We need a folding crop-spraying drone for small farms and spray contractors, who buy from our dealers' catalogue. They now walk wet paddies and hillside orchards with a knapsack, or wait for a contractor. I expect 600 a year. It's a mid-priced machine: cost matters, but not more than getting home with it. It carries 50 L of liquid, say 50 kg, and should weigh no more than 60 kg empty with its battery, so two people can lift it. Full, it should hover on 12.5 kW for 0.14 h, a bit over eight minutes, and have thrust for at least 1.8 times its take-off weight. It must empty the tank in four minutes or less, and the pilot must be able to change drop size in flight without changing the flow. It should see obstacles ahead and hold its height over the crop.

Folded, without tools, it goes in a van space 2.5 m long, 1 m wide and 1.1 m high. It lives outdoors up to 40 °C in sun, dust, fertiliser and pesticide, and gets hosed down. Dealers must be able to change an arm or a blade with hand tools. It takes the battery that our customers already charge: 18 cells, 68.4 V, 30 Ah, 13.3 kg. The pack is 248 mm wide, 110 mm deep and 270 mm tall, with a 44.8 mm wide upright groove in each end, and a head that overhangs 71 mm to the front with the power plug under it. The swap has to be quick and by hand.

We assemble here and have our own mills, lathes and a small print room. Around us there are the usual suppliers: moulders of every sort, foundries, sheet metal and tube shops, extruders, composite laminators, forges, rubber pressers, welders, platers and board assemblers.

# The design

**Lifting 105 kg on one pack**

I budget 55 kg empty with the battery, so the aircraft takes off at 105 kg, or 1,030 N. The pack holds 68.4 V × 30 Ah = 2.05 kWh. Hovering at 12.5 kW for 0.14 h takes 1.75 kWh, 85% of it. That leaves no room for small rotors. For a given lift, ideal hover power goes inversely with diameter, so four rotors of 1,000 mm would need 49% more than four of 1,490 mm. I take the 1,490 mm rotor. It should give 258 N at 1,415 rpm and 17.3 N m, which is 2.56 kW at each shaft and 10.3 kW in all. With 82% through motor and controller, the pack gives 12.5 kW.

At 2,000 rpm I expect 520 N at 36 N m. The controllers stop there, as 2,200 rpm would take 43 N m, beyond the motor's peak. The direct-drive outrunner is rated for 20 N m and peaks at 37, so hover lies inside its continuous rating and full thrust is for seconds. At 0.21 N m/A these are about 82 A and 170 A of phase current, against a controller good for 100 A continuous and 200 A peak. A reducer would save motor mass but add gears and oil in a dusty place. The bell's shaft runs in two sealed 6004 bearings.

The blades are moulded, since 4,800 a year pay for two moulds, one for each hand. Glass-filled nylon would be cheaper, but I take a carbon-filled grade, which is stiffer and keeps flutter further off. Sections stay at or under 6.6 mm and the eye is cored, so that they fill without voids. Each blade swings on a steel sleeve between friction washers and can be laid back by hand.

**Arms that fold past each other**

With this rotor the motors stand 1,720 mm apart across and 1,581 mm lengthwise, which leaves 91 mm between discs. Each motor is 787 mm from its hinge. Folding the arms straight down fails at once, as the hinges are only 578 mm above the ground. Folding them flat along the frame fails too: the hinges on one side are 612 mm apart, so two 787 mm arms would meet. So I lean the hinge pins. The front pins lean 14.5° and their arms dip as they swing back; the rear pins lean 10.5° and their arms rise as they swing forward. After 128° the front motors lie about 155 mm below the hinges and the rear ones 113 mm above.

Full thrust bends the hinge with 520 N × 0.787 m = 409 N m. The bushes' middles are 46 mm apart, so each carries 8.9 kN, which is 113 MPa of shear in the 10 mm class 12.9 pin. Because the rear pins lean, thrust also tries to fold the rear arms: 409 × sin 10.5° = 75 N m. The rear motors' reaction, up to 36 N m, pushes the same way. Together that's about 110 N m, or 3.1 kN at the latch, 36 mm from the pin. The latch is an over-centre hook with a screwed pad. Set a third of a turn past touching, it would draw 3.2 kN, which keeps the stop faces shut by a thin margin. So the pad is set at half a turn, which should draw 4.8 kN, for about 130 N by hand. The pull has to be tested. A sprung catch keeps the lever down.

The arm is a 50 × 2 mm carbon tube. Where it leaves its socket it sees 520 × 0.679 = 353 N m, or 101 MPa. An aluminium tube of that size would also carry this, but weighs 0.56 kg against 0.32 kg, almost 1 kg over four arms. Socket and clevis are machined from 7075, because bores, stops and latch seats must agree.

**A frame round a tank and a battery**

The heavy things want to be in the middle, so the tank hangs between two side beams, and the battery drops into a well in its front. A laminated shell could do all this, but needs hours of layup for each of 600 frames. I use 40 × 70 × 3 mm aluminium box section, sawn and drilled, with a cast corner at each end. With all rotors at full thrust, a cross member carries at most 520 N × 0.86 m = 447 N m, or 39 MPa, and a side beam at most 520 N × 0.77 m = 400 N m, or about 42 MPa across the tank's screw holes. 6063-T6 yields at about 170 MPa.

The corners have spigots, thin walls and inner ribs, at 600 of each a year. That suits investment casting in A356; the order must call for T6. The spigots are bonded into the beams as well as screwed. The pod housings are all alike, 2,400 a year, so they are die-cast with ribs about 3 mm thick and drilled afterwards.

The tank is rotomoulded polyethylene with 3 mm walls. Blow moulding is faster, but its tool is dear for 600 tanks. Its shoulders rest on the side beams, and four shoulder screws in rubber let it swell. The outlet is a loose plate under a ring nut, so the strainer comes out without twisting the hoses.

For drop size I compare pressure nozzles with spinning discs. A nozzle ties drop size to flow; a disc sets it by speed. So each pod carries a 74 mm disc on a stalk, driven at up to 12,000 rpm and 236 mm above the ground. Two pumps of 8 L/min each feed two discs apiece through a flow meter. The stalks fold.

The aircraft stands on two bent hoops of 30 × 2 mm tube with rubber feet. Braces between them carry one radar that looks ahead and one that looks down.

**Leads, assembly and service**

The pack slides down two guides with 0.4 mm of play, hangs on them by its head and is held by two spring bolts. Its plug meets a socket with floating contacts, rated for 250 A against 183 A in hover. I estimate 540 A for seconds at full thrust, against a peak rating of 600 A. That's at 68.4 V: below about 62 V the same power takes more than 600 A. The pack's sag and current limit have to be measured, and the controllers' power capped to suit. Two potted busbars on the front cross member carry plugs for the arms, keyed so that no lead fits the wrong pole. Power leads, signal lead and hose run inside each arm, with free length at the hinge. The nose has open vents, so every unit inside it is sealed or potted.

The frame is bonded and screwed with the bus and tray in place. Then come landing gear, finished arms, tank, pumps, clips, guides and nose, with propellers and battery last. To change an arm, a dealer unplugs its leads and hose, draws them out of the frame and takes out one hinge pin. A blade comes off with its bolt, once the hub's top plate is undone.

**Where it stands against the brief**

- Payload: 50 L, met. As drawn, with 3 mm walls, the tank holds about 51 L up to its filler.
- Empty mass: met. The budget is 55 kg; my sum over the pieces is about 54.4 kg, or 55 with tails on the hoops, still under 60.
- Thrust: 2,080 N is 2.0 times the weight at 105 kg. The brief asks for 1.8. It isn't shown until the rotor is tested and the pack proves able to feed it.
- Hover: 12.5 kW isn't shown, as the sum lands right on the limit. At 105 kg, rotors of 1,422 mm would take 13.1 kW; those of 1,490 mm take 13.1 kW × 1,422 / 1,490 = 12.5 kW, without pumps and discs, which add up to 0.9 kW while spraying. There's nothing to spare, and 0.14 h needs 1.9 kWh of the pack's 2.05, so power and time are to be tested. If either fails, mass has to come off.
- Emptying: 50 L at 16 L/min takes 3.1 minutes by the pumps' rating. To be tested. Through a 5.5 mm elbow, 8 L/min would run at 5.6 m/s and need 0.16 bar, twice the tank's head. So elbows and pump inlets have 10 mm bores: 1.7 m/s and 0.014 bar.
- Drop size, obstacle sensing and height hold: provided for, to be tested.
- Folded size: about 2.32 × 0.74 × 0.91 m with the blades laid outward, against 2.5 × 1 × 1.1 m: met, without tools.
- Battery: its body and grooves fit the well and guides, but the brief gives neither the plug's form nor the pockets that the spring bolts need in its head. Both have to be checked on a customer's pack, with the swap still to be timed.
- Hand-tool repairs: met, as described above.
- Heat, sun, dust, chemicals and hosing down: to be tested.
- Price: not costed. Pieces, tools and assembly have to be priced before release.

Some weak spots stay open. Four rotors give no spare if one stops: the aircraft comes down, though the brief doesn't let cost outweigh getting home. It needs more rotors, or the buyer's consent, which I don't have yet. As drawn, the flight controller has to be set to keep it to 7 m/s and 10 m above the ground, and to stop the other rotors within half a second. In that time, with the tank empty and at full thrust, they could still throw it about 43 m on the level, or 76 m down a 30° slope as measured on the map, which is 88 m along the ground. Its fence therefore keeps 50 m from people, and from people downhill 80 m on the map, or 92 m along such a slope. Wind and sliding on after the fall aren't in these sums, so the fence has to be worked out again with them, and the stop has to be tested. In glass-filled nylon I estimate blade flutter at 2,500 rpm when moist but only 2,180 rpm when warm and wet. That is 9% over top speed where I'd like 15%, which takes 11% more stiffness, (2,300 / 2,180)². The dearer carbon-filled grade should give that, but blades must be whirl-tested before flight. With 2 mm walls, local stress in the beams might come near yield at full thrust. Walls of 3 mm, and corner spigots slim enough to enter them, take about 30% off for 0.5 kg, and the first frame is still proof-loaded. And the arms must be folded one side at a time, or the aircraft can tip, most easily without its battery. Safe folding in any order is missed: the hoops need tails flat on the ground, under the swinging front discs, so long that no order of folding tips it; the length has to be worked out. On each side the front arm goes first, and the rear stalk has to hang, or it meets the front arm.

Not yet in the model that follows:

- Tails on the hoops, which hold up its release.
- More rotors, unless the buyer consents to four. This holds up its release too.

design.py (build123d, millimetres) builds the pieces and their assembly, and ends with product, the parts list, where each made piece names the folder of its shop programs. Its other words: bodies: what moves as one, the first standing still; joins: how the copies of a body hold; joints: a tree, each at 0 in the pose drawn; after: joints that move first; holds_by: the pair that keeps a setting, or hand, or load; stops: copies that meet at the end of a range; springs: their two ends; cables: drawn only; order: each copy with the way it comes from, and how far; show: about six seconds of the product at work; comes_out: pulls right out; carries: the load of its use; yearly: how many are made in a year; spec: the ratings, loads, sizes and flows of such a product; aside: pushed off its place meanwhile; drives: what moves each axis; tools: tool points with their payload; balances: it walks, flies, swims or balances. Part 1 of 4:

FILE: design.py
"""Folding 50 L quadcopter sprayer: 1,490 mm rotors, 18-cell battery, four spinning-disc atomisers. The nose points to -y."""

import functools
import math

from build123d import *


def sin(degrees):
    return math.sin(math.radians(degrees))


def cos(degrees):
    return math.cos(math.radians(degrees))


def tan(degrees):
    return math.tan(math.radians(degrees))


# ---- Layout. Arms are numbered front left, front right, rear right, rear left.
ARMS = range(4)
ARM_NAMES = ["front left", "front right", "rear right", "rear left"]
ARM_SIGNS = [(-1, -1), (1, -1), (1, 1), (-1, 1)]
ARM_Z, ARM_ANGLE, ARM_LENGTH = 578, 38, 787
HINGE_X, HINGE_Y = 240, 306
FOLD = 128  # a folded arm lies along the frame
FRONT_DIP, REAR_RISE = 14.5, 10.5  # the hinge pins lean, so that front arms fold under the rear ones
TUBE_D, TUBE_WALL = 50, 2
ROTOR_HEADINGS = [41, 138, 47, 95]
BLADE_POSES = [(0, 0), (0, 0), (-4, 3), (-4, -12)]
ROTOR_HANDS = [1, -1, 1, -1]  # 1 turns anticlockwise, seen from above
STALK_FOLD = 90.8  # the shroud meets the arm tube
STALK_POSES = [0, 0, STALK_FOLD, STALK_FOLD]

# ---- Frame
BEAM_W, BEAM_H, BEAM_WALL, BEAM_R = 40, 70, 3, 2
BEAM_CHAMFER = 0.4  # on the side beams' sawn ends, where top and bottom wall stand proud of the corners
SIDE_X, SIDE_END = 180, 212  # middle and half length of a side beam
CROSS_Y, CROSS_END = 315, 95  # the same for a cross member
FRAME_TOP = ARM_Z + BEAM_H / 2
SPIGOT_LENGTH, SPIGOT_PLAY, SPIGOT_WALL, SPIGOT_BOLTS, SPIGOT_BOLT_Z = 55, 0.5, 7, (14, 42), 22
SPIGOT_GLUE = 0.1  # on the screwed face. Epoxy fills the play all round, and carries the 320 N m of full thrust at 3 MPa
SPIGOT_RELIEF = 2  # the cross spigot's inner shoulder is set back, to make room for the radius at its root
CORNER_H = BEAM_H - 2 * (BEAM_WALL + SPIGOT_PLAY)
CORNER_FACE_WALL, CORNER_WALL, CORNER_DEPTH, CORNER_R = 14, 4, 49, 4
CORNER_RIB, CORNER_RIB_AT, CORNER_RIB_ANGLE = 6, 26, 30  # from beside the clevis one rib crosses the corner, and one runs aslant to the cross spigot, so that the walls don't twist
CORNER_SCREWS = [(-7, -31), (-7, 31), (-41.5, -22), (-41.5, 22)]  # from the hinge face: outward, sideways
CABLE_BORE, BEAM_BORE, BEAM_EXIT_Y = 32, 21, -115
CAP_T = 2
CLIP_REACH, CLIP_HEIGHT, CLIP_FOOT, CLIP_SCREW_Y = 55, 38, (36, 26), 8  # from the middle of its foot to the folded tube
CLIP_R, CLIP_W, CLIP_WALL, CLIP_RIB, CLIP_WRAP, CLIP_TILT = 31, 16, 3.5, 10, 230, 7.5
LINER_GRIP, LINER_CROWN = 0.3, 12  # the mouth is 5 narrower than the tube, which about 100 N push through it
TANK_SCREWS_Y, TANK_SCREW_Z = (-20, 130), 22
MOUNT_D, MOUNT_BORE, MOUNT_SHOULDER = 14, 6, 12  # the tank's screws float in rubber, which takes up 2 mm each way
COVER_SCREW_X, BUS_SCREW_X = 67, 20

# ---- Arm hinge, about its pin: x along the arm, the arm folds toward +y
CLEVIS_BACK, CLEVIS_FLOOR, CLEVIS_H, CLEVIS_GAP, CLEVIS_NOSE = -72, -60, 77, 58.1, 17
CLEVIS_WALL_Y, CLEVIS_LUG_Y, CLEVIS_OUT_Y, CLEVIS_WALL_H = -24, -31, -41, 32
CLEVIS_BOLTS = [(y, z) for y in (-17, 17) for z in (-16, 16)]
STOP_X, HEAD_X, HEAD_D, HEAD_H, HEAD_LUG = 8, 36, 88, 56, 15
HEAD_WEB, HEAD_WINDOW = 3, 34  # the head's inner side is cut back, so that the leads bend freely when the arm folds
SLEEVE_D, SLEEVE_END, COLLAR_D, COLLAR_W, SOCKET_BORE = 56, 112, 61, 8, 36
SOCKET_BOLT_X, SOCKET_FLATS = 86, 54
CLEVIS_FOLD_Y = (-CLEVIS_FLOOR * sin(FOLD) - SLEEVE_D / 2) / -cos(FOLD)  # the folded sleeve stops on this edge
PIN_D, PIN_LENGTH, BUSH_D, BUSH_LENGTH, BUSH_FLANGE = 10, 80, 12, 12, 1  # the shoulder is 1 short, so that its nut draws the ears onto the bushes

# ---- Arm latch: a hook is drawn over centre across a roller on the socket, and a sprung catch keeps its lever down
LATCH_AT, LATCH_T, LATCH_SLOT, LATCH_FLOOR, LATCH_PIN, LATCH_OPEN = (-22, -34.5), 12, 12.4, -27, 6, 14
LATCH_NECK, LATCH_TAIL, LATCH_END, PIN_PRESS = (-44, -62), (-40, -56), 116, 0.03
LATCH_REACH, OVER_CENTRE, ROLLER_D, ROLLER_FLOOR = 48, 2, 12, -29  # the load shuts the lever
ROLLER_AT = (LATCH_AT[0] + LATCH_REACH * cos(OVER_CENTRE), LATCH_AT[1] - LATCH_REACH * sin(OVER_CENTRE))
# The pad is set half a turn past touching. It then draws 4.8 kN, where full thrust pulls 3.1 kN: 150 MPa in the neck, and 130 N by hand at the tail
PAD_AT, PAD_HEAD, PAD_LENGTH, HOOK_X = (ROLLER_AT[0] + ROLLER_D / 2, -35), 4, 20, (37, 50)
CATCH_AT, CATCH_T, CATCH_SLOT, CATCH_FLOOR, CATCH_PIN, CATCH_OPEN = (110, -44.5), 7, 7.4, 102, 4, 10
LIP_D, LIP_DEPTH, BEAK_REACH = 57, 4, 2.2  # the catch's beak lies under a lip in the sleeve's mouth
SPRING_Y, SPRING_D, SPRING_WIRE, SPRING_FITTED, SPRING_FREE, SPRING_SEAT = -52, 4.5, 0.6, 16.5, 24, 1

# ---- Landing gear
LEG_D, LEG_WALL, LEG_LEAN, LEG_INSET, LEG_STOP, LEG_BOLT = 30, 2, 13.2, 22.5, 14, 52
LEG_SOCKET_LENGTH, LEG_SOCKET_D, LEG_SEAT, LEG_FLATS, LEG_FLANGE_T = 78, 38, 30.2, 37, 6
HOOP_R, HUMP_Z, HUMP_ANGLE, FOOT_T, FOOT_ARC = 60, 150, 45, 3.5, 64
BRACE_D, BRACE_WALL, BRACE_Z, BRACE_GAP = 20, 1.5, (243, 335), 19
TEE_WALL, TEE_GAP, TEE_REACH, TEE_BOSS, TEE_PAD = 3, 0.25, 56, 5, 19
TEE_SCREWS, BRACE_BOLT_X, BRACE_PAD = [(28.5, 17), (22.5, -17)], 44, 14
RADAR_SCREW_X = 22

# ---- Motor pod, about the rotor axis at the height of the tube: the tube comes from -x
POD_R, POD_NECK, POD_END, POD_SEAM, POD_DECK, POD_WALL = 89, 45, -147, 16, 34, 3
TUBE_END, CLAMP_XS, CLAMP_Y, CLAMP_GAP, CLAMP_EAR = -66, (-131, -103, -75), 30.5, 1, 14  # 2 N m on each screw press the tube with 9 MPa
DOWEL_X, DOWEL_D, DOWEL_LENGTH, SADDLE_PITCH = CLAMP_XS[1], 5, 12, 14  # the dowel sets the rotor upright, and keeps the pod on its tube
SPAR_T, SPAR_Z, SPAR_END = 3, 8, (-30, 26.5)  # a spar on each side runs through the clamp's bosses to a motor boss
GUARD_FLOOR, GUARD_WALL, GUARD_SEAT = -48, 2.5, 10
PRY_X, PRY_W, PRY_H = -19, 6, 5  # a notch in the seam on each side
GUARD_SCREW_AT, GUARD_RIB_H, GUARD_PAD_W, GUARD_PAD_T = (26, 54), 12, 20, 1.5
GUARD_SCREWS = [(sx * GUARD_SCREW_AT[0], sy * GUARD_SCREW_AT[1]) for sx in (-1, 1) for sy in (-1, 1)]
MOTOR_SCREWS = [(x, y) for x in (-26, 26) for y in (-26, 26)]
HOSE_HOLE_X, HOSE_HOLE_D = 56, 22
BASE_D, BASE_T, BASE_PILOT, POST_D, POST_TOP = 90, 6, 50, 56, 79
PILOT_RELIEF = 0.25  # the base seats by its flange alone; the floor under its pilot only keeps the bearings in
BEARING_BORE, BEARING_D, BEARING_W, BEARING_ZS = 20, 42, 12, (32, 64)  # 6004-2RS
STATOR_D, STATOR_Z, STATOR_H, SLOTS, MAGNETS = 138, 50, 25, 36, 42
BELL_D, BELL_TOP, BELL_RIM, BELL_SEAT, BELL_BOSS, RING_BORE, RING_BOTTOM = 150, 92, 90, 83, 80, 145, 44
RING_PRESS, BELL_SPIGOT_WALL = 0.08, 3  # the ring, bored H7, is pressed on with retaining compound, and tightens as it warms
VENTS, VENT_H, VENT_TOP, VENT_D, VENT_CENTRE = 12, 2.5, 87, 32, 82.5
SHAFT_SEAT, SHAFT_HEAD = 22, 28
ESC_X, ESC_W, ESC_TOP, ESC_WALL, LEAD_D = (-142, -82), 54, 62, 2, 6
LEAD_Z = POD_DECK + LEAD_D / 2
DUCT_END, DUCT_Y, PHASE_YS = -70, (-24.2, 15.7), (-21, -14.8, -8.6)  # the cover's duct holds all leads down on the deck, under the spinning ring
ESC_BASE_T, ESC_FEET = 11, [(CLAMP_XS[0], 16), (CLAMP_XS[1], -16)]

# ---- Propeller, 1,490 mm: 258 N at 1,415 rpm and 17.3 N m, 520 N at 2,000 rpm and 36 N m
PROP_R, PIVOT_R, EYE_R, EYE_END, EYE_T, SLEEVE_OD = 745, 52, 20, 46, 13, 14
EYE_WALL, EYE_WEB, RAMP_X, RAMP_ANGLE = 3.5, 5.4, 19, 10  # the eye's web runs on as the blade's root, and its rim ramps down into it: about 4 kN and at most 30 MPa in the root at full thrust
HUB_W, HUB_T, HUB_BLOCK, HUB_GAP, PLATE_T, PLATE_RIB = 44, 9, 31, 15, 5, 6
HUB_BORE, HUB_SEAT, BLADE_BOLT_HOLE = 20, 4.5, 8.2
HUB_SCREWS = [(x, y) for x in (-20, 20) for y in (-12, 12)]
BLADE_Z = BELL_TOP + HUB_T + HUB_GAP / 2
BLADE_FOLD = 90
BLADE_CAMBER = 0.065  # of the chord
BLADE_WASHER_T = 1.15  # 0.15 more than its gap, so that it brakes the blade with about 1 N m
# The sections are full at the nose and thin at the tail, with their mass at 38% of the chord, and stay thick far out.
# So the blade hardly twists under load. In glass-filled nylon it would flutter at 2,500 rpm when moist and 2,180 rpm when warm and wet; the carbon-filled grade is stiffer
# No section is over 6.6 thick and the eye is cored, so that they mould without voids
BLADE_ROWS = [  # station, leading edge, chord, pitch, thickness, height
    (32, 20, 40, 0, 4.8, 0), (45, 23, 47, 1, 6.3, -0.3), (74, 30, 72, 13, 6.4, 0), (132, 37, 103, 19, 6.6, 2), (212, 38, 104, 17, 6.5, 6),
    (348, 38, 86, 14, 6.4, 8), (495, 32, 63, 12, 6.4, 7), (610, 21, 45, 10, 5.4, 3), (663, 10, 34, 9, 4, -3), (PROP_R - PIVOT_R, 1, 23, 8, 2.6, -8)]
BLADE_SECTIONS, BLADE_SHANK, BLADE_EDGE = 50, 70, 1

# ---- Atomiser stalk, about its pivot: it hangs along -z
STALK_AT, STALK_EYE, STALK_W, STALK_WALL = (-6, -67), 14, 24, 2.5
STALK_ROWS = [(0, 11.5), (16, 11.5), (38, 17), (70, 15), (105, 14), (145, 17), (180, 24.5), (198, 26), (216, 24), (238, 23.3), (258, 23)]  # depth, radius
SHROUD_R, SHROUD_Z, STALK_SCREWS = 38, -268, [(0, -62), (-13, -190), (17.5, -200)]
FORK_T, FORK_L, FORK_GAP, FORK_R, FORK_SCREWS = 2.5, 32, 27.2, 2.5, (-9, 3)
ATOMISER_TOP, ATOMISER_D, ATOMISER_FACE, ATOMISER_SQUARE = -213, 38, -265, 14
DISC_D, DISC_Z, DISC_T, DISC_RIBS, DISC_PCD = 74, -273, 2, 45, 16

# ---- Tank, about the middle of the plane in which its shoulders rest. Each body is given by half its plan, its side view and its front view.
TANK_WALL, TANK_EDGE, TANK_BLEND, TANK_WAIST, TANK_DECK, TANK_SUMP = 3, 8, 4, 147, -78, -373
TANK_SLOPE = ((-250, -277.5), (5, TANK_SUMP))  # the pumps hang on this face
STEP_PLAN, STEP_Z = [(130, -52), (178, -52), (194, -36), (194, 10), (130, 10)], (1, 26)
WELL_PLAY, WELL_SUMP, DRAIN_AT, DRAIN_D = 3.5, 5, (95, -185), 24  # the battery hangs free in its well, which drains through the belly
FILLER_AT, FILLER_TILT, OUTLET_Y = (-117, 45, 157), 17, 65
NECK_D, NECK_BORE, NECK_H, NECK_FLANGE, NECK_PITCH = 100, 90, 38, 110, 3
LID_H, LID_WALL, SEAL_D, SEAL_T = 28, 3, 96, 2
OUTLET_OPENING = 84  # the outlet's cap is a ring nut: it turns, and the plate with the hoses doesn't
PORT_D, PORT_SEAL_T, PORT_SEAL_FITTED = 10.2, 1.5, 1.2
BOSS_D, BOSS_H = 17, 9  # spin-weld inserts
BRACKET_T, BRACKET_W, BRACKET_Y, BRACKET_LIP = 2, 200, (-30, 110), 14
BRACKET_SCREWS = [(0, -12), (-72, 48), (72, 48)]
PUMP_X, PUMP_DROP, PUMP_SCREWS = 14, 29, [(x, y) for x in (14, 66) for y in (-14, 14)]
METER_Y, METER_SCREWS = 86, (-30, 30)
ELBOW_X, ELBOW_D, SUCTION_BORE, SUCTION_BARB = 22, 16, 10, 12  # through 5.5 mm bores, the pumps' flow would need twice the tank's head

# ---- Battery and power bus
BATTERY_W, BATTERY_Y, BATTERY_FLOOR, BATTERY_TOP, BATTERY_HEAD = 248, (-216, -106), 385, 655, (-287, 622)
BATTERY_MID = sum(BATTERY_Y) / 2
GUIDE_X, GUIDE_W, GUIDE_DROP, GUIDE_WALL, GUIDE_PLAY, GUIDE_FLARE = (116, 188), 44, 67, 4, 0.4, 8  # the pack slides down a guide on each side beam, and hangs on them by its head
GUIDE_TOP, GUIDE_SCREW_AT = BATTERY_HEAD[1] - FRAME_TOP, (176, 14)
LOCK_X, LOCK_FLANGE, LOCK_Z, LOCK_D, LOCK_TIP, LOCK_TRAVEL = (134, 184), 3, GUIDE_TOP + 11, 10, 122, 9  # a spring bolt on each guide holds the pack down
BUS_PLATE, BUS_WALL, BAR_LIFT, BAR_T, BAR_W, BAR_LENGTH, BAR_Z = (180, 62, 18), 2.5, 8, 5, 15, 166, 17  # the bus is potted in its plate
CONTACT_X, PLUG_XS, STUD_D, TERMINAL_D, PLUG_D, PLUG_DEPTH, SPRING_WASHER_T = 8, (-72, 72, 50, -50), 6, 14, 12, 26, 1.5
BUS_Y = -(CROSS_Y - BEAM_W / 2)
BAR_FACE = BUS_Y + BAR_LIFT + BAR_T

# ---- Nose, about the middle of its seam
NOSE_AT = (0, -390, 566)
NOSE_WALL, NOSE_FRONT, NOSE_BACK, NOSE_TOP, HUMP_BACK, PAN_FLOOR, WING_FLOOR = 2.5, -55, 40, 61, 98, -29.5, -14
NOSE_PLAN = [(166, NOSE_FRONT), (196, 2), (199, 122)]
NOSE_VENTS, NOSE_VENT_PITCH = 12, 15.5
COVER_GATE_W, GATE_POCKET = 12, 0.6  # the cover is gated under its rim, and a pocket in the pan's rim clears what is left of the gate
POST_AT, POST_H, PAN_SCREW_AT, ANTENNA_AT = (85, -34), 80, (85, 44), (160, 104)
TRAY_T, TRAY_W, TRAY_FRONT, TRAY_H, TRAY_R = 2, 214, -42, 71, 2
TRAY_Z = PAN_FLOOR + NOSE_WALL
TRAY_BACK = -CROSS_Y - BEAM_W / 2 - NOSE_AT[1]
PAN_BACK = TRAY_BACK - 0.5
BOARD_W, BOARD_D, BOARD_T, BOARD_Y, BOARD_LIFT = 116, 70, 1.6, 6, 5
BOARD_FIELD, BOARD_PARTS, BOARD_TAILS = (-53, 53, -32, 20), 3.2, 1.3  # where the small parts lie, and how far parts and pins stand out
CASE_SIZE, CASE_WALL, CASE_LIFT, FREEBOARD = (BOARD_W + 6, BOARD_D + 6, 13), 2, 6, 1  # the board is potted in its case, and only its sealed sockets stand out
CONTROLLER_Y, CONTROLLER_SIZE, CONTROLLER_PAD, MODULE_X, MODULE_SIZE, WING_X = -8, (70, 44, 18), 3, 90, (30, 56, 22), 150
BOARD_SCREWS = [(x, y) for x in (-66, 66) for y in (-22, 22)]
LEAD_AT, LEAD_HOLE_D, CAMERA_AT, CAMERA_SCREW_X = (88, 12), 24, (0, 34), 22
BOARD_PLUGS = {"front left": (-46, 26, 4), "rear left": (-28, 26, 4), "rear right": (28, 26, 4), "front right": (46, 26, 4), "supply": (-49, -26, 2),
               "controller": (8, 26, 8), "spray bus": (-10, 26, 3), "tank": (48, 4, 8), "camera": (48, -12, 2)}  # place on the board, and ways
COMPASS_SIZE = (30, 30, 10)  # it lies behind the tank, far from the battery's current
UNIT_SOCKET_D, UNIT_SOCKET_H = 9, 5  # sealed sockets on pumps, flow meter and radars

# ---- Mouldings
SHUT_OFF = 3.5  # the lean of notches and open edges, where the mould's halves shut on each other
ROOT_R = 0.6  # at the roots of ribs and round the seats of screws; where walls meet, the radius is half the wall

CUT, COMMON = Mode.SUBTRACT, Mode.INTERSECT
PITCH = {3: 0.5, 4: 0.7, 5: 0.8, 6: 1, 8: 1.25}
CORE = {3: 2.5, 4: 3.3, 5: 4.2, 6: 5, 8: 6.8}
CLEAR = {3: 3.4, 4: 4.5, 5: 5.5, 6: 6.6, 8: 9}
ACCESS = 11  # lets a screw's head through
UP, DOWN = (0, 0, 1), (0, 0, -1)


# ======== Sketches and features that many pieces share

def outline(points, plane=Plane.XY):
    """A sketch through points (u, v) or (u, v, corner radius)."""
    corners = []
    for a, b, c in zip(points[-1:] + points, points, points[1:] + points[:1]):
        here, radius = Vector(*b[:2]), b[2] if len(b) > 2 else 0
        back, ahead = ((Vector(*p[:2]) - here).normalized() for p in (a, c))
        half = back.get_angle(ahead) / 2
        corners.append([here + back * (radius / tan(half)), here + (back + ahead).normalized() * (radius / sin(half) - radius), here + ahead * (radius / tan(half))] if radius else [here])
    edges = []
    for corner, following in zip(corners, corners[1:] + corners[:1]):
        if len(corner) == 3:
            edges.append(Edge.make_three_point_arc(*corner))
        if (following[0] - corner[-1]).length > 1e-6:
            edges.append(Edge.make_line(corner[-1], following[0]))
    face = Face(Wire(edges))
    return plane * (face if face.normal_at().Z > 0 else -face)


def turned(profile):
    """The half section (radius, z) of a round piece."""
    return outline(profile, Plane.XZ)


def box_points(u0, u1, v0, v1, radius=0):
    return [(u0, v0, radius), (u1, v0, radius), (u1, v1, radius), (u0, v1, radius)]


def block(x0, x1, y0, y1, z0, z1, radius=0):
    return Solid.extrude(outline(box_points(*sorted((x0, x1)), *sorted((y0, y1)), radius), Plane.XY.offset(z0)), (0, 0, z1 - z0))


def rod(d, start, end, end_d=None):
    """A cylinder, or with end_d a cone, between two points."""
    way = Vector(end) - Vector(start)
    plane = Plane(start, z_dir=way)
    return Solid.make_cone(d / 2, end_d / 2, way.length, plane) if end_d else Solid.make_cylinder(d / 2, way.length, plane)


def peg(d, x, y, z0, z1, draft=1):
    """A boss or core pin that is d across at z0 and widens toward z1."""
    return rod(d, (x, y, z0), (x, y, z1), d + 2 * abs(z1 - z0) * tan(draft))


def both_sides(half):
    """A closed outline from its half on +x."""
    return half + [(-p[0], *p[1:]) for p in reversed(half)]


def grown(points, by):
    """A polygon with all its sides moved outward."""
    corners = [Vector(*p[:2]) for p in points]
    sense = math.copysign(1, sum(a.cross(b).Z for a, b in zip(corners, corners[1:] + corners[:1])))
    normals = [(b - a).normalized().cross(Vector(0, 0, sense)) for a, b in zip(corners, corners[1:] + corners[:1])]
    return [tuple(p + (m + n) * (by / (1 + m.dot(n))))[:2] for p, m, n in zip(corners, normals[-1:] + normals, normals)]


def faceted(plan, levels, grow=0):
    """A body with flat facets: its plan, grown by some amount at each level (z, amount). grow moves its sides and keeps the levels."""
    rings = [[(x, y, z) for x, y in grown(plan, by + grow)] for z, by in levels]
    sides = [[low[k - 1], low[k], high[k], high[k - 1]] for low, high in zip(rings, rings[1:]) for k in range(len(plan))]
    body = Solid(Shell([Face(Wire.make_polygon(p)) for p in (rings[0], rings[-1], *sides)]))
    return body.fix()


def rib(start, end, tip, z_tip, z_root, draft=2):
    """A drafted rib between two points of the plan."""
    a, b = Vector(*start), Vector(*end)
    side = (b - a).normalized().cross(Vector(UP)) * (tip / 2)
    return faceted([tuple(p) for p in (a - side, b - side, b + side, a + side)], [(z_tip, 0), (z_root, abs(z_root - z_tip) * tan(draft))])


def three_views(plan, levels, side, front, edge, grow=0, crown=None):
    """A convex body from its plan, side and front view, with edges rounded by edge. crown (y, z, radius) arches its top."""
    reach = 400
    core = faceted(plan, levels, -edge)
    core &= Solid.extrude(outline(grown(side, -edge), Plane.YZ.offset(-reach)), (2 * reach, 0, 0))
    core &= Solid.extrude(outline(grown(front, -edge), Plane.XZ.offset(reach)), (0, 2 * reach, 0))
    if crown:
        y, z, radius = crown
        core &= Solid.make_cylinder(radius - edge, 2 * reach, Plane((-reach, y, z), x_dir=DOWN, z_dir=(1, 0, 0)))
    return core.solid().offset_3d([], edge + grow, kind=Kind.ARC)


def creases(solid, least=2):
    """The edges at which two faces meet at an angle, each with the normals of both."""
    normals = {}
    for face in solid.faces():
        for edge in face.edges():
            if edge.length > 1e-4:
                normals.setdefault(edge, []).append(face.normal_at(edge @ 0.5))
    return {edge: pair for edge, pair in normals.items() if len(pair) == 2 and pair[0].get_angle(pair[1]) > least}


def inside_corners(solid, least=35):
    """The creases that are hollow."""
    return ShapeList(edge for edge, (a, b) in creases(solid, least).items() if solid.is_inside(edge @ 0.5 + (a - b).normalized() * 0.05))


def rounded_room(room, wall):
    """The room behind a faceted wall, its corners rounded with half the wall."""
    return room(1.5 * wall).offset_3d([], wall / 2, kind=Kind.ARC)


def resampled(rows, count):
    """Rows at even stations, on curves that pass through the given ones and don't overshoot them."""
    rates = [[(v - u) / (b[0] - a[0]) for u, v in zip(a, b)] for a, b in zip(rows, rows[1:])]
    slopes = [rates[0], *([2 * p * q / (p + q) if p * q > 0 else 0 for p, q in zip(a, b)] for a, b in zip(rates, rates[1:])), rates[-1]]
    even = []
    for n in range(count):
        station = rows[0][0] + (rows[-1][0] - rows[0][0]) * n / (count - 1)
        k = max(k for k in range(len(rates)) if rows[k][0] <= station)
        span = rows[k + 1][0] - rows[k][0]
        t = (station - rows[k][0]) / span
        even.append([(1 - t) ** 2 * ((1 + 2 * t) * a + t * span * p) + t * t * ((3 - 2 * t) * b + (t - 1) * span * q) for a, b, p, q in zip(rows[k], rows[k + 1], slopes[k], slopes[k + 1])])
    return even


def hole(at, along, d, depth, **more):
    return {"at": tuple(Vector(at)), "along": tuple(Vector(along).normalized()), "d": d, "depth": depth, **more}


def tapped(at, along, size, depth, through=False):
    return hole(at, along, CORE[size], depth + (5 if through else 4) * PITCH[size], tap=size, tap_depth=depth + 2 * PITCH[size] * through)


def drilled(holes):
    """What drills and taps take away; a hole's depth is that of its full diameter."""
    cutters = []
    for h in holes:
        r, depth = h.get("ream", h["d"]) / 2, h["depth"]
        mouth = [(h["tap"] / 2, 0), (h["tap"] / 2, h["tap_depth"]), (r, h["tap_depth"])] if "tap" in h else [(r, 0)]
        section = turned([(0, 0), *mouth, (r, depth), (0, depth + (0 if h.get("angle") == 180 else r / tan(59)))])
        cutters.append(Plane(h["at"], z_dir=h["along"]) * Solid.revolve(section, 360, Axis.Z))
    return cutters


def facing(point, way):
    """A place whose z points that way."""
    return Plane(point, z_dir=way).location


def spot(place, x=0, y=0, z=0):
    return (place * Pos(x, y, z)).position


def way_of(place, x, y, z):
    return spot(place, x, y, z) - place.position


# ======== Where the main parts stand

FRAME = Pos(0, 0, ARM_Z)
ARM_AXES = [Pos(sx * HINGE_X, sy * HINGE_Y, ARM_Z) * Rot(Z=math.degrees(math.atan2(sy * sin(ARM_ANGLE), sx * cos(ARM_ANGLE)))) for sx, sy in ARM_SIGNS]
HINGE_ROLLS = [180 + FRONT_DIP, -FRONT_DIP, 180 - REAR_RISE, REAR_RISE]
HINGES = [ARM_AXES[k] * Rot(X=HINGE_ROLLS[k]) for k in ARMS]
UPRIGHT_HINGES = [HINGES[k] * Rot(X=180 * (cos(HINGE_ROLLS[k]) < 0)) for k in ARMS]
FACES = [axis * Pos(CLEVIS_BACK, 0, 0) for axis in ARM_AXES]
PODS = [axis * Pos(ARM_LENGTH, 0, 0) for axis in ARM_AXES]
ROTORS = [Pos(PODS[k].position) * Rot(Z=ROTOR_HEADINGS[k]) for k in ARMS]
PIVOTS = [[ROTORS[k] * Rot(Z=180 * n) * Pos(PIVOT_R, 0, BLADE_Z) * Rot(Z=BLADE_POSES[k][n]) for n in range(2)] for k in ARMS]
FORKS = [pod * Pos(STALK_AT[0], 0, STALK_AT[1]) for pod in PODS]
STALKS = [FORKS[k] * Rot(Y=STALK_POSES[k]) for k in ARMS]
LEG_FLANGES = [face * Pos(-LEG_INSET, 0, -CORNER_H / 2) for face in FACES]
LEGS = [flange * Rot(Y=-LEG_LEAN) for flange in LEG_FLANGES]
TANK = Pos(0, 0, FRAME_TOP)
FILLER = Pos(FILLER_AT) * Rot(Y=-FILLER_TILT)
OUTLET = Pos(0, OUTLET_Y, TANK_SUMP) * Rot(Y=180)
SLOPE = Pos(0, *TANK_SLOPE[0]) * Rot(X=math.degrees(math.atan2(TANK_SLOPE[1][1] - TANK_SLOPE[0][1], TANK_SLOPE[1][0] - TANK_SLOPE[0][0]))) * Pos(0, 60, 0)
BRACKET = TANK * SLOPE * Pos(0, 0, -BOSS_H - BRACKET_T)
PUMPS = [BRACKET * Pos(side * PUMP_X, 0, -PUMP_DROP) * Rot(Y=90 * side) for side in (-1, 1)]
NOSE = Pos(NOSE_AT)
CASE = NOSE * Pos(0, BOARD_Y, TRAY_Z + CASE_LIFT)
BOARD = CASE * Pos(Z=BOARD_LIFT)
FACE_X, FACE_Y = tuple(FACES[2].position)[:2]


def on_leg(k, z):
    """The point of leg k's axis at a height."""
    return spot(LEGS[k], z=(z - LEGS[k].position.Z) / cos(LEG_LEAN))


def folded_tube(k, z):
    """The point of a folded arm's axis at a height."""
    way = way_of(HINGES[k], cos(FOLD), sin(FOLD), 0)
    return HINGES[k].position + way * ((z - ARM_Z) / way.Z)


# The rear arms' clips stand on the side beams, and those of the front arms hang under them
CLIPS = [Plane(folded_tube(k, ARM_Z + sy * (BEAM_H / 2 + CLIP_HEIGHT)), x_dir=(sx, 0, 0), z_dir=(0, 0, sy)).location for k, (sx, sy) in enumerate(ARM_SIGNS)]
CLIP_FIXINGS = [clip * Pos(-CLIP_REACH, y, -CLIP_HEIGHT) for clip in CLIPS for y in (-CLIP_SCREW_Y, CLIP_SCREW_Y)]
GUIDES = [Pos(0, BATTERY_MID, FRAME_TOP) * Rot(Z=turn) for turn in (180, 0)]
GUIDE_FIXINGS = [guide * Pos(GUIDE_SCREW_AT[0], side * GUIDE_SCREW_AT[1]) for guide in GUIDES for side in (-1, 1)]
BEAM_FIXINGS = CLIP_FIXINGS + GUIDE_FIXINGS
HOOP_TILT = math.degrees(math.atan(tan(LEG_LEAN) * cos(ARM_ANGLE)))
HOOP_SPLAY = math.degrees(math.asin(sin(LEG_LEAN) * sin(ARM_ANGLE)))
TEE_ANGLE = math.degrees(math.acos(sin(LEG_LEAN) * cos(ARM_ANGLE)))
HOOPS = [Pos(side * LEGS[2].position.X, 0, LEGS[2].position.Z) * Rot(Z=90) * Rot(X=90 - side * HOOP_TILT) for side in (-1, 1)]
TEE_POINTS = [on_leg(k, BRACE_Z[ARM_SIGNS[k][1] > 0]) for k in ARMS]
TEES = [Plane(TEE_POINTS[k], x_dir=(-ARM_SIGNS[k][0], 0, 0), z_dir=Vector(-ARM_SIGNS[k][0], 0, 0).cross(way_of(LEGS[k], *UP))).location for k in ARMS]
BRACES = [Pos(0, TEE_POINTS[k].Y, TEE_POINTS[k].Z) for k in (1, 2)]


# ======== Frame

def beam_holes(stations, across):
    return [hole(Vector(across) * (BEAM_W / 2) + Vector(at), -Vector(across), CLEAR[5], BEAM_WALL + 1) for at in stations]


def inner_wall_holes(stations, across, d=CLEAR[5]):
    """For screws in the inner wall, with a hole for their heads in the outer one."""
    return [*({**h, "d": d} for h in beam_holes(stations, -Vector(across))), *({**h, "d": ACCESS} for h in beam_holes(stations, across))]


def side_beam_holes(side):
    stations = [(0, end * (SIDE_END - back), z * SPIGOT_BOLT_Z) for end in (-1, 1) for back in SPIGOT_BOLTS for z in (-1, 1)]
    fixings = [Pos(-side * SIDE_X, 0, -ARM_Z) * place for place in BEAM_FIXINGS if place.position.X * side > 0]
    return [*beam_holes(stations, (side, 0, 0)), *inner_wall_holes([(0, y, TANK_SCREW_Z) for y in TANK_SCREWS_Y], (side, 0, 0), MOUNT_D),
            *(hole(place.position, way_of(place, *DOWN), 6, BEAM_WALL + 1) for place in fixings),
            hole((-side * BEAM_W / 2, BEAM_EXIT_Y, 0), (side, 0, 0), CABLE_BORE, BEAM_WALL + 1, angle=180)]


def make_side_beam(side):
    with BuildPart() as beam:
        with BuildSketch(Plane.XZ):
            RectangleRounded(BEAM_W, BEAM_H, BEAM_R)
            Rectangle(BEAM_W - 2 * BEAM_WALL, BEAM_H - 2 * BEAM_WALL, mode=CUT)
        extrude(amount=SIDE_END, both=True)
        with BuildSketch(Plane.YZ) as side_view:
            Rectangle(2 * SIDE_END, BEAM_H)
            chamfer(side_view.vertices(), BEAM_CHAMFER)
        extrude(amount=BEAM_W, both=True, mode=COMMON)
        add(drilled(side_beam_holes(side)), mode=CUT)
    return beam.part


def cross_member_holes(front):
    stations = [(end * (CROSS_END - back), 0, z * SPIGOT_BOLT_Z) for end in (-1, 1) for back in SPIGOT_BOLTS for z in (-1, 1)]
    if not front:
        return beam_holes(stations, (0, 1, 0))
    return [*beam_holes(stations, (0, -1, 0)), *inner_wall_holes([(x, 0, 0) for x in (-BUS_SCREW_X, BUS_SCREW_X)], (0, -1, 0)),
            *(hole((x, 0, BEAM_H / 2), DOWN, 6, BEAM_WALL + 1) for x in (-COVER_SCREW_X, COVER_SCREW_X))]


def make_cross_member(front):
    with BuildPart() as member:
        with BuildSketch(Plane.YZ):
            RectangleRounded(BEAM_W, BEAM_H, BEAM_R)
            Rectangle(BEAM_W - 2 * BEAM_WALL, BEAM_H - 2 * BEAM_WALL, mode=CUT)
        extrude(amount=CROSS_END, both=True)
        add(drilled(cross_member_holes(front)), mode=CUT)
    return member.part


def off_face(out, across):
    """A point of the rear right corner's plan, measured from the middle of its hinge face."""
    return FACE_X + out * cos(ARM_ANGLE) - across * sin(ARM_ANGLE), FACE_Y + out * sin(ARM_ANGLE) + across * cos(ARM_ANGLE)


def corner_point(k, x, y, z=0):
    """A point of the rear right corner in the coordinates of corner k."""
    return ARM_SIGNS[k][0] * (x - FACE_X), ARM_SIGNS[k][1] * (y - FACE_Y), z


def corner_section(k):
    """The plan: the body's outline, the whole outline with both spigots, and the five voids."""
    x0, x1, y0, y1 = SIDE_X - BEAM_W / 2, SIDE_X + BEAM_W / 2, CROSS_Y - BEAM_W / 2, CROSS_Y + BEAM_W / 2
    outer_step, inner_step, lead, wall = BEAM_WALL + SPIGOT_GLUE, BEAM_WALL + 2 * SPIGOT_PLAY - SPIGOT_GLUE, 1.5, CORNER_WALL
    u0, u1, v0, v1 = x0 + inner_step, x1 - outer_step, y0 + inner_step, y1 - outer_step
    side_tip, cross_tip, bulge = SIDE_END - SPIGOT_LENGTH, CROSS_END - SPIGOT_LENGTH, off_face(0, -36)
    outer = [(bulge[0], SIDE_END), bulge, off_face(0, (y1 - FACE_Y) / cos(ARM_ANGLE)), (CROSS_END, y1)]
    inner = [(CROSS_END, y0), (x0, SIDE_END)]
    cross = [(CROSS_END, v1), (cross_tip + lead, v1), (cross_tip, v1 - lead), (cross_tip, v0 + lead), (cross_tip + lead, v0), (CROSS_END + SPIGOT_RELIEF, v0, CORNER_R),
             (CROSS_END + SPIGOT_RELIEF, y0 - SPIGOT_RELIEF / tan(ARM_ANGLE))]
    side = [(u0, SIDE_END), (u0, side_tip + lead), (u0 + lead, side_tip), (u1 - lead, side_tip), (u1, side_tip + lead), (u1, SIDE_END)]
    near, far, boss = -CORNER_FACE_WALL, wall - CORNER_DEPTH, -36
    behind_rib, apex = CORNER_RIB_AT + CORNER_RIB, near - CORNER_RIB / 2
    voids = [[off_face(near, -34), off_face(near, CORNER_RIB_AT), off_face(boss, CORNER_RIB_AT), off_face(boss, 18), off_face(far, 14),
              off_face(far, -14), off_face(boss, -18), off_face(boss, -29), (x1 - 14, SIDE_END + wall)],
             [off_face(far, behind_rib), off_face(apex, behind_rib), off_face(far, behind_rib + (apex - far) / tan(CORNER_RIB_ANGLE))],
             [off_face(near, behind_rib + CORNER_RIB), off_face(near, 94), (CROSS_END + wall, y1 - 2 * wall), (CROSS_END + wall, y0 + 2 * wall)],
             [p[:2] for p in box_points(u0 + wall, u1 - SPIGOT_WALL, side_tip + wall, SIDE_END)],
             [p[:2] for p in box_points(cross_tip + wall, CROSS_END, v0 + SPIGOT_WALL, v1 - SPIGOT_WALL)]]
    placed = lambda points: [(*corner_point(k, x, y)[:2], *radius) for x, y, *radius in points]
    return placed(outer + inner), placed(outer + cross + inner[1:] + side), [placed(v) for v in voids]


def corner_holes(k):
    sx, sy = ARM_SIGNS[k]
    hinge, inward = Pos(-FACES[k].position) * HINGES[k], way_of(FACES[k], -1, 0, 0)
    half = BEAM_W / 2 - BEAM_WALL - SPIGOT_GLUE
    holes = [hole((0, 0, 0), inward, CABLE_BORE, CORNER_DEPTH + 1, angle=180)]
    holes += [tapped(spot(hinge, CLEVIS_BACK, y, z), inward, 6, CORNER_FACE_WALL, True) for y, z in CLEVIS_BOLTS]
    holes += [tapped(corner_point(k, *off_face(*p), end * CORNER_H / 2), (0, 0, -end), 5, 11) for p in CORNER_SCREWS for end in (-1, 1)]
    for back in SPIGOT_BOLTS:
        for z in (-SPIGOT_BOLT_Z, SPIGOT_BOLT_Z):
            for at, way in ((corner_point(k, SIDE_X + half, SIDE_END - back, z), Vector(-sx, 0, 0)), (corner_point(k, CROSS_END - back, CROSS_Y + half, z), Vector(0, -sy, 0))):
                holes.append(tapped(at, way, 5, SPIGOT_WALL, True))
    if sy > 0:  # the rear arms' leads run on inside the side beams
        holes.append(hole(corner_point(k, SIDE_X - 1, SIDE_END - SPIGOT_LENGTH), (0, 1, 0), BEAM_BORE, SPIGOT_LENGTH + 16, angle=180))
    return holes


def corner_casting(k):
    _, whole, voids = corner_section(k)
    with BuildPart() as casting:
        extrude(outline(whole), CORNER_H / 2, both=True)
        for void in voids:
            extrude(outline([(*p, CORNER_R) for p in void]), CORNER_H / 2, both=True, mode=CUT)
    return casting.part


def make_corner(k):
    with BuildPart() as corner:
        add(corner_casting(k))
        for cutter in drilled(corner_holes(k)):
            add(cutter, mode=CUT)
    return corner.part


def make_corner_cap():
    with BuildPart() as cap:
        extrude(outline([(*p, 2) for p in grown(corner_section(2)[0], -0.5)]), CAP_T / 2, both=True)
        with Locations([corner_point(2, *off_face(*p)) for p in CORNER_SCREWS]):
            Hole(CLEAR[5] / 2)
    return cap.part


def clip_holes():
    return [rod(CLEAR[4], (-CLIP_REACH, y, -CLIP_HEIGHT - 1), (-CLIP_REACH, y, CLIP_WALL + 0.1 - CLIP_HEIGHT)) for y in (-CLIP_SCREW_Y, CLIP_SCREW_Y)]


def clip_sole():
    """What lies under the foot."""
    length, width = CLIP_FOOT
    return block(-CLIP_REACH - length / 2, -CLIP_REACH + length / 2, -width / 2, width / 2, -2 * CLIP_HEIGHT, -CLIP_HEIGHT)


def make_arm_clip():
    """A ribbed nylon jaw into which a folded arm snaps, about the tube's axis. Its mouth looks along x."""
    reach = 4 * CLIP_R
    mouth = outline([(0, 0), *((-reach * cos(a), -reach * sin(a)) for a in (CLIP_TILT + CLIP_WRAP / 2, CLIP_TILT - CLIP_WRAP / 2))])
    with BuildPart() as clip:
        with BuildSketch(Plane.XZ):
            Circle(CLIP_R + CLIP_WALL)
            Circle(CLIP_R, mode=CUT)
            add(mouth, mode=CUT)
        extrude(amount=CLIP_W / 2, taper=0.5, both=True)
        with BuildSketch(Plane.XZ):  # the rib is deepest at the back, where it runs down to the foot
            with Locations((-3, 0)):
                Circle(CLIP_R + CLIP_RIB)
            add(outline([(-CLIP_REACH - CLIP_FOOT[0] / 2 + 1, 1 - CLIP_HEIGHT), (0, 1 - CLIP_HEIGHT), (-CLIP_R - 4, CLIP_R - 6)]))
            Circle(CLIP_R + 1, mode=CUT)
            add(Pos(-1, 0) * mouth, mode=CUT)
        extrude(amount=CLIP_WALL / 2, both=True)
        with BuildSketch(Plane.XZ):
            with Locations((-CLIP_REACH, -CLIP_HEIGHT)):
                Rectangle(CLIP_FOOT[0], 2 * CLIP_WALL + 0.1)
        extrude(amount=CLIP_FOOT[1] / 2, taper=0.5, both=True)
        add([clip_sole(), *clip_holes()], mode=CUT)
    return clip.part


def make_clip_liner():
    """Crowned, because the folded tubes pass through it aslant."""
    crown, half = TUBE_D / 2 - LINER_GRIP, CLIP_W / 2
    edge, start = crown + half * tan(LINER_CROWN), CLIP_TILT + CLIP_WRAP / 2
    end_face = Plane((0, 0, 0), x_dir=(-cos(start), 0, -sin(start)), z_dir=(sin(start), 0, -cos(start)))
    with BuildPart() as liner:
        revolve(outline([(CLIP_R, -half), (CLIP_R, half), (edge, half), (crown, 0), (edge, -half)], end_face), Axis.Y, CLIP_WRAP)
    return liner.part


# ======== Arm hinge

def clevis_outline(with_wall):
    nose, fold = CLEVIS_NOSE, CLEVIS_FOLD_Y
    latch_side = [(CLEVIS_BACK, CLEVIS_OUT_Y, 1), (STOP_X, CLEVIS_OUT_Y, 1), (STOP_X, -15)] if with_wall else [(CLEVIS_BACK, CLEVIS_LUG_Y, 1), (-22, CLEVIS_LUG_Y, 3), (-22, -nose, 7.5)]
    return outline([*latch_side, *([(nose, -4)] if with_wall else [(nose, -nose, nose)]), (nose, nose, nose), (-12, nose, 20), (-46, fold, 20), (CLEVIS_BACK, fold, 1)])


def clevis_gap():
    """It flares at the mouth, to lead the socket in."""
    half = [(CLEVIS_FLOOR, CLEVIS_GAP / 2, 7.5), (CLEVIS_NOSE - 4, CLEVIS_GAP / 2), (CLEVIS_NOSE + 16, CLEVIS_GAP / 2 + 5)]
    return outline(half + [(x, -z, *more) for x, z, *more in reversed(half)])


def latch_slot():
    end = LATCH_AT[0] - 25
    return outline([(end, -LATCH_SLOT / 2, 3.5), (20, -LATCH_SLOT / 2), (20, LATCH_SLOT / 2), (end, LATCH_SLOT / 2, 3.5)])


def clevis_holes():
    back = [hole((CLEVIS_BACK, y, z), (1, 0, 0), CLEAR[6], 14) for y, z in CLEVIS_BOLTS]
    return [*back, hole((CLEVIS_BACK, 0, 0), (1, 0, 0), CABLE_BORE, 13, angle=180)]


def lead_ins(d, height):
    return [rod(d + 1, (0, 0, side * height / 2), (0, 0, side * (height / 2 - 0.5)), d) for side in (-1, 1)]


def make_clevis():
    with BuildPart() as clevis:
        extrude(clevis_outline(False), CLEVIS_H / 2, both=True)
        extrude(clevis_outline(True), CLEVIS_WALL_H / 2, both=True)
        extrude(Plane.XZ.offset(-CLEVIS_WALL_Y) * clevis_gap(), -CLEVIS_H, mode=CUT)
        extrude(Plane.XZ.offset(-LATCH_FLOOR) * latch_slot(), 20, mode=CUT)
        Hole(PIN_D / 2)
        add(lead_ins(PIN_D, CLEVIS_H), mode=CUT)
        with Locations(LATCH_AT):
            Hole((LATCH_PIN - PIN_PRESS) / 2)
        add(drilled(clevis_holes()), mode=CUT)
    return clevis.part


SOCKET_OUTSIDE = [(HEAD_D / 2, -HEAD_LUG), (HEAD_D / 2, HEAD_X - 1), (HEAD_D / 2 - 1, HEAD_X), (SLEEVE_D / 2, HEAD_X, 0.4), (SLEEVE_D / 2, SLEEVE_END - COLLAR_W - 6),
                  (COLLAR_D / 2, SLEEVE_END - COLLAR_W), (COLLAR_D / 2, SLEEVE_END - 0.5), (COLLAR_D / 2 - 0.5, SLEEVE_END)]
SOCKET_INSIDE = [(LIP_D / 2, SLEEVE_END), (LIP_D / 2, SLEEVE_END - LIP_DEPTH), (TUBE_D / 2 + 1, SLEEVE_END - LIP_DEPTH), (TUBE_D / 2 + 0.1, SLEEVE_END - LIP_DEPTH - 0.9),
                 (TUBE_D / 2 + 0.1, HEAD_X), (SOCKET_BORE / 2 + 1, HEAD_X), (SOCKET_BORE / 2, HEAD_X - 1), (SOCKET_BORE / 2, -HEAD_LUG)]
ROLLER_STEP = ROLLER_FLOOR - 1.5


def socket_outline():
    lug, wide, web, inner = HEAD_LUG, HEAD_D / 2 + 3, HEAD_X - HEAD_WEB, SLEEVE_D / 2 + 0.5
    return outline([(-lug, -lug, lug), (STOP_X, -lug, 5.5), (STOP_X, -wide), (SLEEVE_END, -wide), (SLEEVE_END, wide), (HEAD_X + 20, wide), (HEAD_X + 20, inner),
                    (web, inner, 2), (web, lug, 5.5), (-lug, lug, lug)])


def socket_window():
    """Between the lugs, for the leads."""
    return outline(box_points(-2 * HEAD_LUG, HEAD_X - HEAD_WEB, -HEAD_WINDOW / 2, HEAD_WINDOW / 2, 5.5), Plane.XZ)


def make_arm_socket():
    with BuildPart() as socket:
        revolve(outline([(x, r, *more) for r, x, *more in SOCKET_OUTSIDE + SOCKET_INSIDE], Plane.XZ), Axis.X)
        extrude(socket_outline(), HEAD_D, both=True, mode=COMMON)
        extrude(socket_window(), -HEAD_D, mode=CUT)
        add(block(0, HEAD_X + 1, -HEAD_D, ROLLER_FLOOR, -LATCH_SLOT / 2, LATCH_SLOT / 2), mode=CUT)
        for side in (-1, 1):
            add(block(-HEAD_LUG - 1, HEAD_X + 1, -HEAD_D, HEAD_D, side * HEAD_H / 2, side * HEAD_D), mode=CUT)
            add(block(0, HEAD_X + 1, -HEAD_D, ROLLER_STEP, side * CLEVIS_WALL_H / 2, side * HEAD_D), mode=CUT)
            add(block(SOCKET_BOLT_X - 6, SOCKET_BOLT_X + 6, -20, 20, side * SOCKET_FLATS / 2, side * HEAD_D), mode=CUT)
        Hole(BUSH_D / 2)
        add(lead_ins(BUSH_D, HEAD_H), mode=CUT)
        with Locations(ROLLER_AT):
            Hole((LATCH_PIN - PIN_PRESS) / 2)
        with Locations((SOCKET_BOLT_X, 0)):
            Hole(CLEAR[5] / 2)
    return socket.part


CATCH_HEEL = spot(Pos(CATCH_AT) * Rot(Z=CATCH_OPEN), CATCH_FLOOR - CATCH_AT[0], -10)  # meets the lever when the catch is open
SPRING_FOOT = CATCH_HEEL.X + SPRING_SEAT - SPRING_FITTED


def latch_outline():
    """The toe that stops it open, the back, the tail, the hook and its throat, and the belly that stops it shut."""
    (px, py), (throat, back), (tail_in, tail_out), tip = LATCH_AT, LATCH_NECK, LATCH_TAIL, ROLLER_FLOOR - 0.5
    toe = spot(Pos(px, py) * Rot(Z=LATCH_OPEN), -16, LATCH_FLOOR - py)
    return outline([(toe.X, toe.Y), (toe.X, py - 8.5, 5), (px + 6, py - 8.5, 10), (STOP_X + 3, back, 12), (HOOK_X[1], back, 20), (HOOK_X[1] + 20, tail_out, 20),
                    (LATCH_END, tail_out, 5), (LATCH_END, tail_in, 3), (HOOK_X[1] + 40, tail_in, 10), (HOOK_X[1] + 30, throat, 10),
                    (HOOK_X[1], throat, 2.5), (HOOK_X[1], tip, 1), (HOOK_X[0], tip, 1), (HOOK_X[0], throat, 4), (STOP_X + 9, throat, 6), (STOP_X - 2, py + 1, 6),
                    (STOP_X - 2, LATCH_FLOOR, 1), (-2, LATCH_FLOOR), (px, LATCH_FLOOR - 0.5, 6)])


def latch_holes():
    return [tapped((HOOK_X[1], PAD_AT[1], 0), (-1, 0, 0), 6, HOOK_X[1] - HOOK_X[0], True), hole((CATCH_FLOOR, SPRING_Y, 0), (-1, 0, 0), SPRING_D + 0.3, CATCH_FLOOR - SPRING_FOOT, angle=180)]

def make_latch_lever():
    with BuildPart() as lever:
        extrude(latch_outline(), LATCH_T / 2, both=True)
        add(block(CATCH_FLOOR, LATCH_END + 1, -HEAD_D, 0, -CATCH_SLOT / 2, CATCH_SLOT / 2), mode=CUT)
        with Locations(LATCH_AT):
            Hole((LATCH_PIN + 0.03) / 2)
        with Locations(CATCH_AT):
            Hole((CATCH_PIN - PIN_PRESS) / 2)
        add(drilled(latch_holes()), mode=CUT)
    return lever.part


def catch_outline():
    """The beak with its ramp, the trigger, the heel on which the spring presses, and the toe that rests on the lever."""
    tip, under, shank, y = SLEEVE_END - BEAK_REACH, 0.5 - LIP_D / 2, SLEEVE_END + 1.4, CATCH_AT[1]
    return outline([(shank, under, 1.1), (tip, under), (tip, under + 0.4), (tip + 2.1, under + 2.5), (shank + 4, under + 2.5, 1.5), (shank + 4, y + 6, 6),
                    (124, y - 6, 3), (139, y - 6, 2), (139, CATCH_HEEL.Y, 2), (CATCH_HEEL.X, CATCH_HEEL.Y), (CATCH_HEEL.X, y, 3),
                    (CATCH_FLOOR, y + 2.5), (CATCH_FLOOR, y + 6, 1), (shank, y + 11, 3)])


CATCH_SEAT = hole((CATCH_HEEL.X, SPRING_Y, 0), (1, 0, 0), SPRING_D + 0.3, SPRING_SEAT, angle=180)


def make_latch_catch():
    with BuildPart() as catch:
        extrude(catch_outline(), CATCH_T / 2, both=True)
        with Locations(CATCH_AT):
            Hole((CATCH_PIN + 0.1) / 2)
        add(drilled([CATCH_SEAT]), mode=CUT)
    return catch.part


def make_ring(bore, outside, height):
    with BuildPart() as ring:
        with BuildSketch():
            Circle(outside / 2)
            Circle(bore / 2, mode=CUT)
        extrude(amount=height)
    return ring.part


def make_latch_spring():
    return make_ring(SPRING_D - 2 * SPRING_WIRE, SPRING_D, SPRING_FITTED)


# ======== Landing gear

def leg_socket_casting():
    """About the leg's axis; the flange leans."""
    flange = [(20.3, -38), (20.3, 38), (7, 38), (-24, 26), (-24, -26), (7, -38)]
    with BuildPart() as casting:
        add(faceted(flange, [(-16, -0.2), (10, 0.1)]))
        add(Rot(Y=LEG_LEAN) * block(-60, 60, -60, 60, -LEG_FLANGE_T, 0), mode=COMMON)
        add(peg(LEG_SOCKET_D, 0, 0, -LEG_SOCKET_LENGTH, 8, 0.7))
        add(Rot(Y=LEG_LEAN) * block(-60, 60, -60, 60, 0, 30), mode=CUT)
        add(peg(LEG_D - 2.6, 0, 0, -LEG_STOP, -LEG_SOCKET_LENGTH, 1), mode=CUT)
        add(peg(LEG_D - 3.4, 0, 0, -LEG_STOP, 8, 2.5), mode=CUT)
    return casting.part


def leg_socket_holes():
    flange = Rot(Y=LEG_LEAN)
    return [*(hole(spot(flange, out + LEG_INSET, across), way_of(flange, *DOWN), CLEAR[5], LEG_FLANGE_T + 1) for out, across in CORNER_SCREWS),
            hole((0, -LEG_FLATS / 2, -LEG_BOLT), (0, 1, 0), CLEAR[5], LEG_FLATS + 1)]


def make_leg_socket():
    with BuildPart() as socket:
        add(leg_socket_casting())
        add(rod(LEG_SEAT, (0, 0, -LEG_STOP), (0, 0, -LEG_SOCKET_LENGTH)), mode=CUT)
        add([block(-15, 15, side * LEG_FLATS / 2, side * 25, -LEG_SOCKET_LENGTH, 7 - LEG_BOLT) for side in (-1, 1)], mode=CUT)
        for cutter in drilled(leg_socket_holes()):
            add(cutter, mode=CUT)
    return socket.part


def hoop_corners():
    """The hoop's centre line in its own plane: two legs, two foot bends, and the skid that rises between them."""
    down = lambda z: (z - LEGS[2].position.Z) / cos(HOOP_TILT)
    top, bend = LEGS[2].position.Y, 90 + HOOP_SPLAY + HUMP_ANGLE
    centre_v = down(LEG_D / 2 + FOOT_T) + HOOP_R
    centre_u = top - centre_v * tan(HOOP_SPLAY) - HOOP_R / cos(HOOP_SPLAY)
    reach = HOOP_R * tan(bend / 2)
    tip = (centre_u + HOOP_R * cos(HOOP_SPLAY) + reach * sin(HOOP_SPLAY), centre_v + HOOP_R * sin(HOOP_SPLAY) - reach * cos(HOOP_SPLAY))
    half = [(top + LEG_STOP * sin(HOOP_SPLAY), -LEG_STOP * cos(HOOP_SPLAY)), tip, (tip[0] - (down(HUMP_Z) - tip[1]) / tan(HUMP_ANGLE), down(HUMP_Z))]
    return both_sides(half), (centre_u, centre_v)


def hoop_holes(side):
    """For each bolt: the end of the hoop that it is near, its point and its direction."""
    own = HOOPS[side > 0].inverse()
    legs = [k for k in ARMS if ARM_SIGNS[k][0] == side]
    return [(ARM_SIGNS[k][1], spot(own * place), way_of(own * place, *UP)) for k in legs for place in (LEGS[k] * Pos(0, 0, -LEG_BOLT) * Rot(X=90), TEES[k])]


def make_hoop(side):
    with BuildPart() as hoop:
        with BuildLine() as line:
            FilletPolyline(*hoop_corners()[0], radius=HOOP_R)
        path = line.wire()
        with BuildSketch(Plane(path @ 0, z_dir=path % 0)):
            Circle(LEG_D / 2)
            Circle(LEG_D / 2 - LEG_WALL, mode=CUT)
        sweep(path=path)
        add([rod(CLEAR[5], at - way * 17, at + way * 17) for _, at, way in hoop_holes(side)], mode=CUT)
    return hoop.part


def make_foot():
    """A rubber shoe under a foot bend, about the bend's centre."""
    with BuildPart() as foot:
        with BuildSketch(Plane.YZ.rotated((0, 0, -FOOT_ARC / 2))):
            with Locations((-HOOP_R, 0)):
                Circle(LEG_D / 2 + FOOT_T)
                Circle(LEG_D / 2 + 0.05, mode=CUT)
            Rectangle(2 * HOOP_R + 2, 2 * LEG_D, mode=CUT)
        revolve(axis=Axis.Z, revolution_arc=FOOT_ARC)
    return foot.part


def brace_half_length(rear):
    return abs(TEE_POINTS[1 + rear].X) - BRACE_GAP


def brace_holes(rear):
    way = Vector(DOWN if rear else (0, -1, 0))
    across, bolt = way_of(TEES[1 + rear], *UP), abs(TEE_POINTS[1 + rear].X) - BRACE_BOLT_X
    return [hole(Vector(side * x, 0, 0) - along * (BRACE_D / 2), along, CLEAR[4], BRACE_D + 1) for side in (-1, 1) for x, along in ((RADAR_SCREW_X, way), (bolt, across))]


def make_brace(rear):
    with BuildPart() as brace:
        with BuildSketch(Plane.YZ):
            Circle(BRACE_D / 2)
            Circle(BRACE_D / 2 - BRACE_WALL, mode=CUT)
        extrude(amount=brace_half_length(rear), both=True)
        add(drilled(brace_holes(rear)), mode=CUT)
    return brace.part


def make_brace_clamp(hand):
    """Half of the tee that joins a brace (along x) to a leg."""
    leg = Rot(Z=hand * (TEE_ANGLE - 90))
    on = lambda x, y: tuple(spot(leg, x, hand * y))[:2]
    leg_r, brace_r = LEG_D / 2 + TEE_WALL, BRACE_D / 2 + TEE_WALL
    plan = [on(-leg_r - 2, -30), on(leg_r + 6, -30), (40, -hand * (brace_r + 2)), (TEE_REACH, -hand * (brace_r + 2)), (TEE_REACH, hand * (brace_r + 2)), (44, hand * (brace_r + 2)), on(leg_r + 6, 30), on(-leg_r - 2, 30)]
    with BuildPart() as half:
        add(leg * rod(2 * leg_r, (0, -40, 0), (0, 40, 0)))
        add(rod(2 * brace_r, (0, 0, 0), (TEE_REACH + 5, 0, 0)))
        add(block(0, TEE_REACH + 5, -40, 40, 0, TEE_GAP + TEE_WALL))
        add([peg(9, x, hand * y, TEE_BOSS, 0, 2) for x, y in TEE_SCREWS])
        add([peg(11, 0, 0, TEE_PAD, 10, 3), peg(9, BRACE_BOLT_X, 0, BRACE_PAD, 8, 3)])
        add(faceted(plan, [(TEE_GAP, 0), (25, -0.6)]), mode=COMMON)
        add(leg * rod(LEG_D, (0, -45, 0), (0, 45, 0)), mode=CUT)
        add(rod(BRACE_D, (0, 0, 0), (TEE_REACH + 6, 0, 0)), mode=CUT)
        with Locations([(BRACE_BOLT_X, 0), *((x, hand * y) for x, y in TEE_SCREWS)]):
            Hole(CLEAR[4] / 2)
        Hole(CLEAR[5] / 2)
    return half.part


# ======== Motor pod

def pod_plan():
    """Nine facets round the motor, and the neck over the tube."""
    ring = [(POD_R / cos(15) * cos(a), POD_R / cos(15) * sin(a)) for a in range(15, 136, 30)]
    half = [*ring, (-82, POD_NECK + 2), (POD_END, POD_NECK)]
    return half + [(x, -y) for x, y in reversed(half)]


HOUSING_LEVELS = [(POD_SEAM, 0), (POD_SEAM + 7, -0.15), (POD_DECK, -9)]
GUARD_LEVELS = [(GUARD_FLOOR, -17), (-10, -1.5), (POD_SEAM, 0)]
CLAMP_SCREWS = [(x, y) for x in CLAMP_XS for y in (-CLAMP_Y, CLAMP_Y)]
ESC_SCREWS = CLAMP_SCREWS[:4]


def housing_room(wall):
    return faceted(pod_plan(), [(POD_SEAM - 2, 0.1), (POD_SEAM + 6, -0.4), (POD_DECK - wall, -9 + wall * 0.4)], -wall)


def housing_window():
    return faceted([p[:2] for p in box_points(-70, -49, -6.5, 17)], [(POD_DECK + 1, 0), (POD_DECK - POD_WALL - 1, 0.3)])
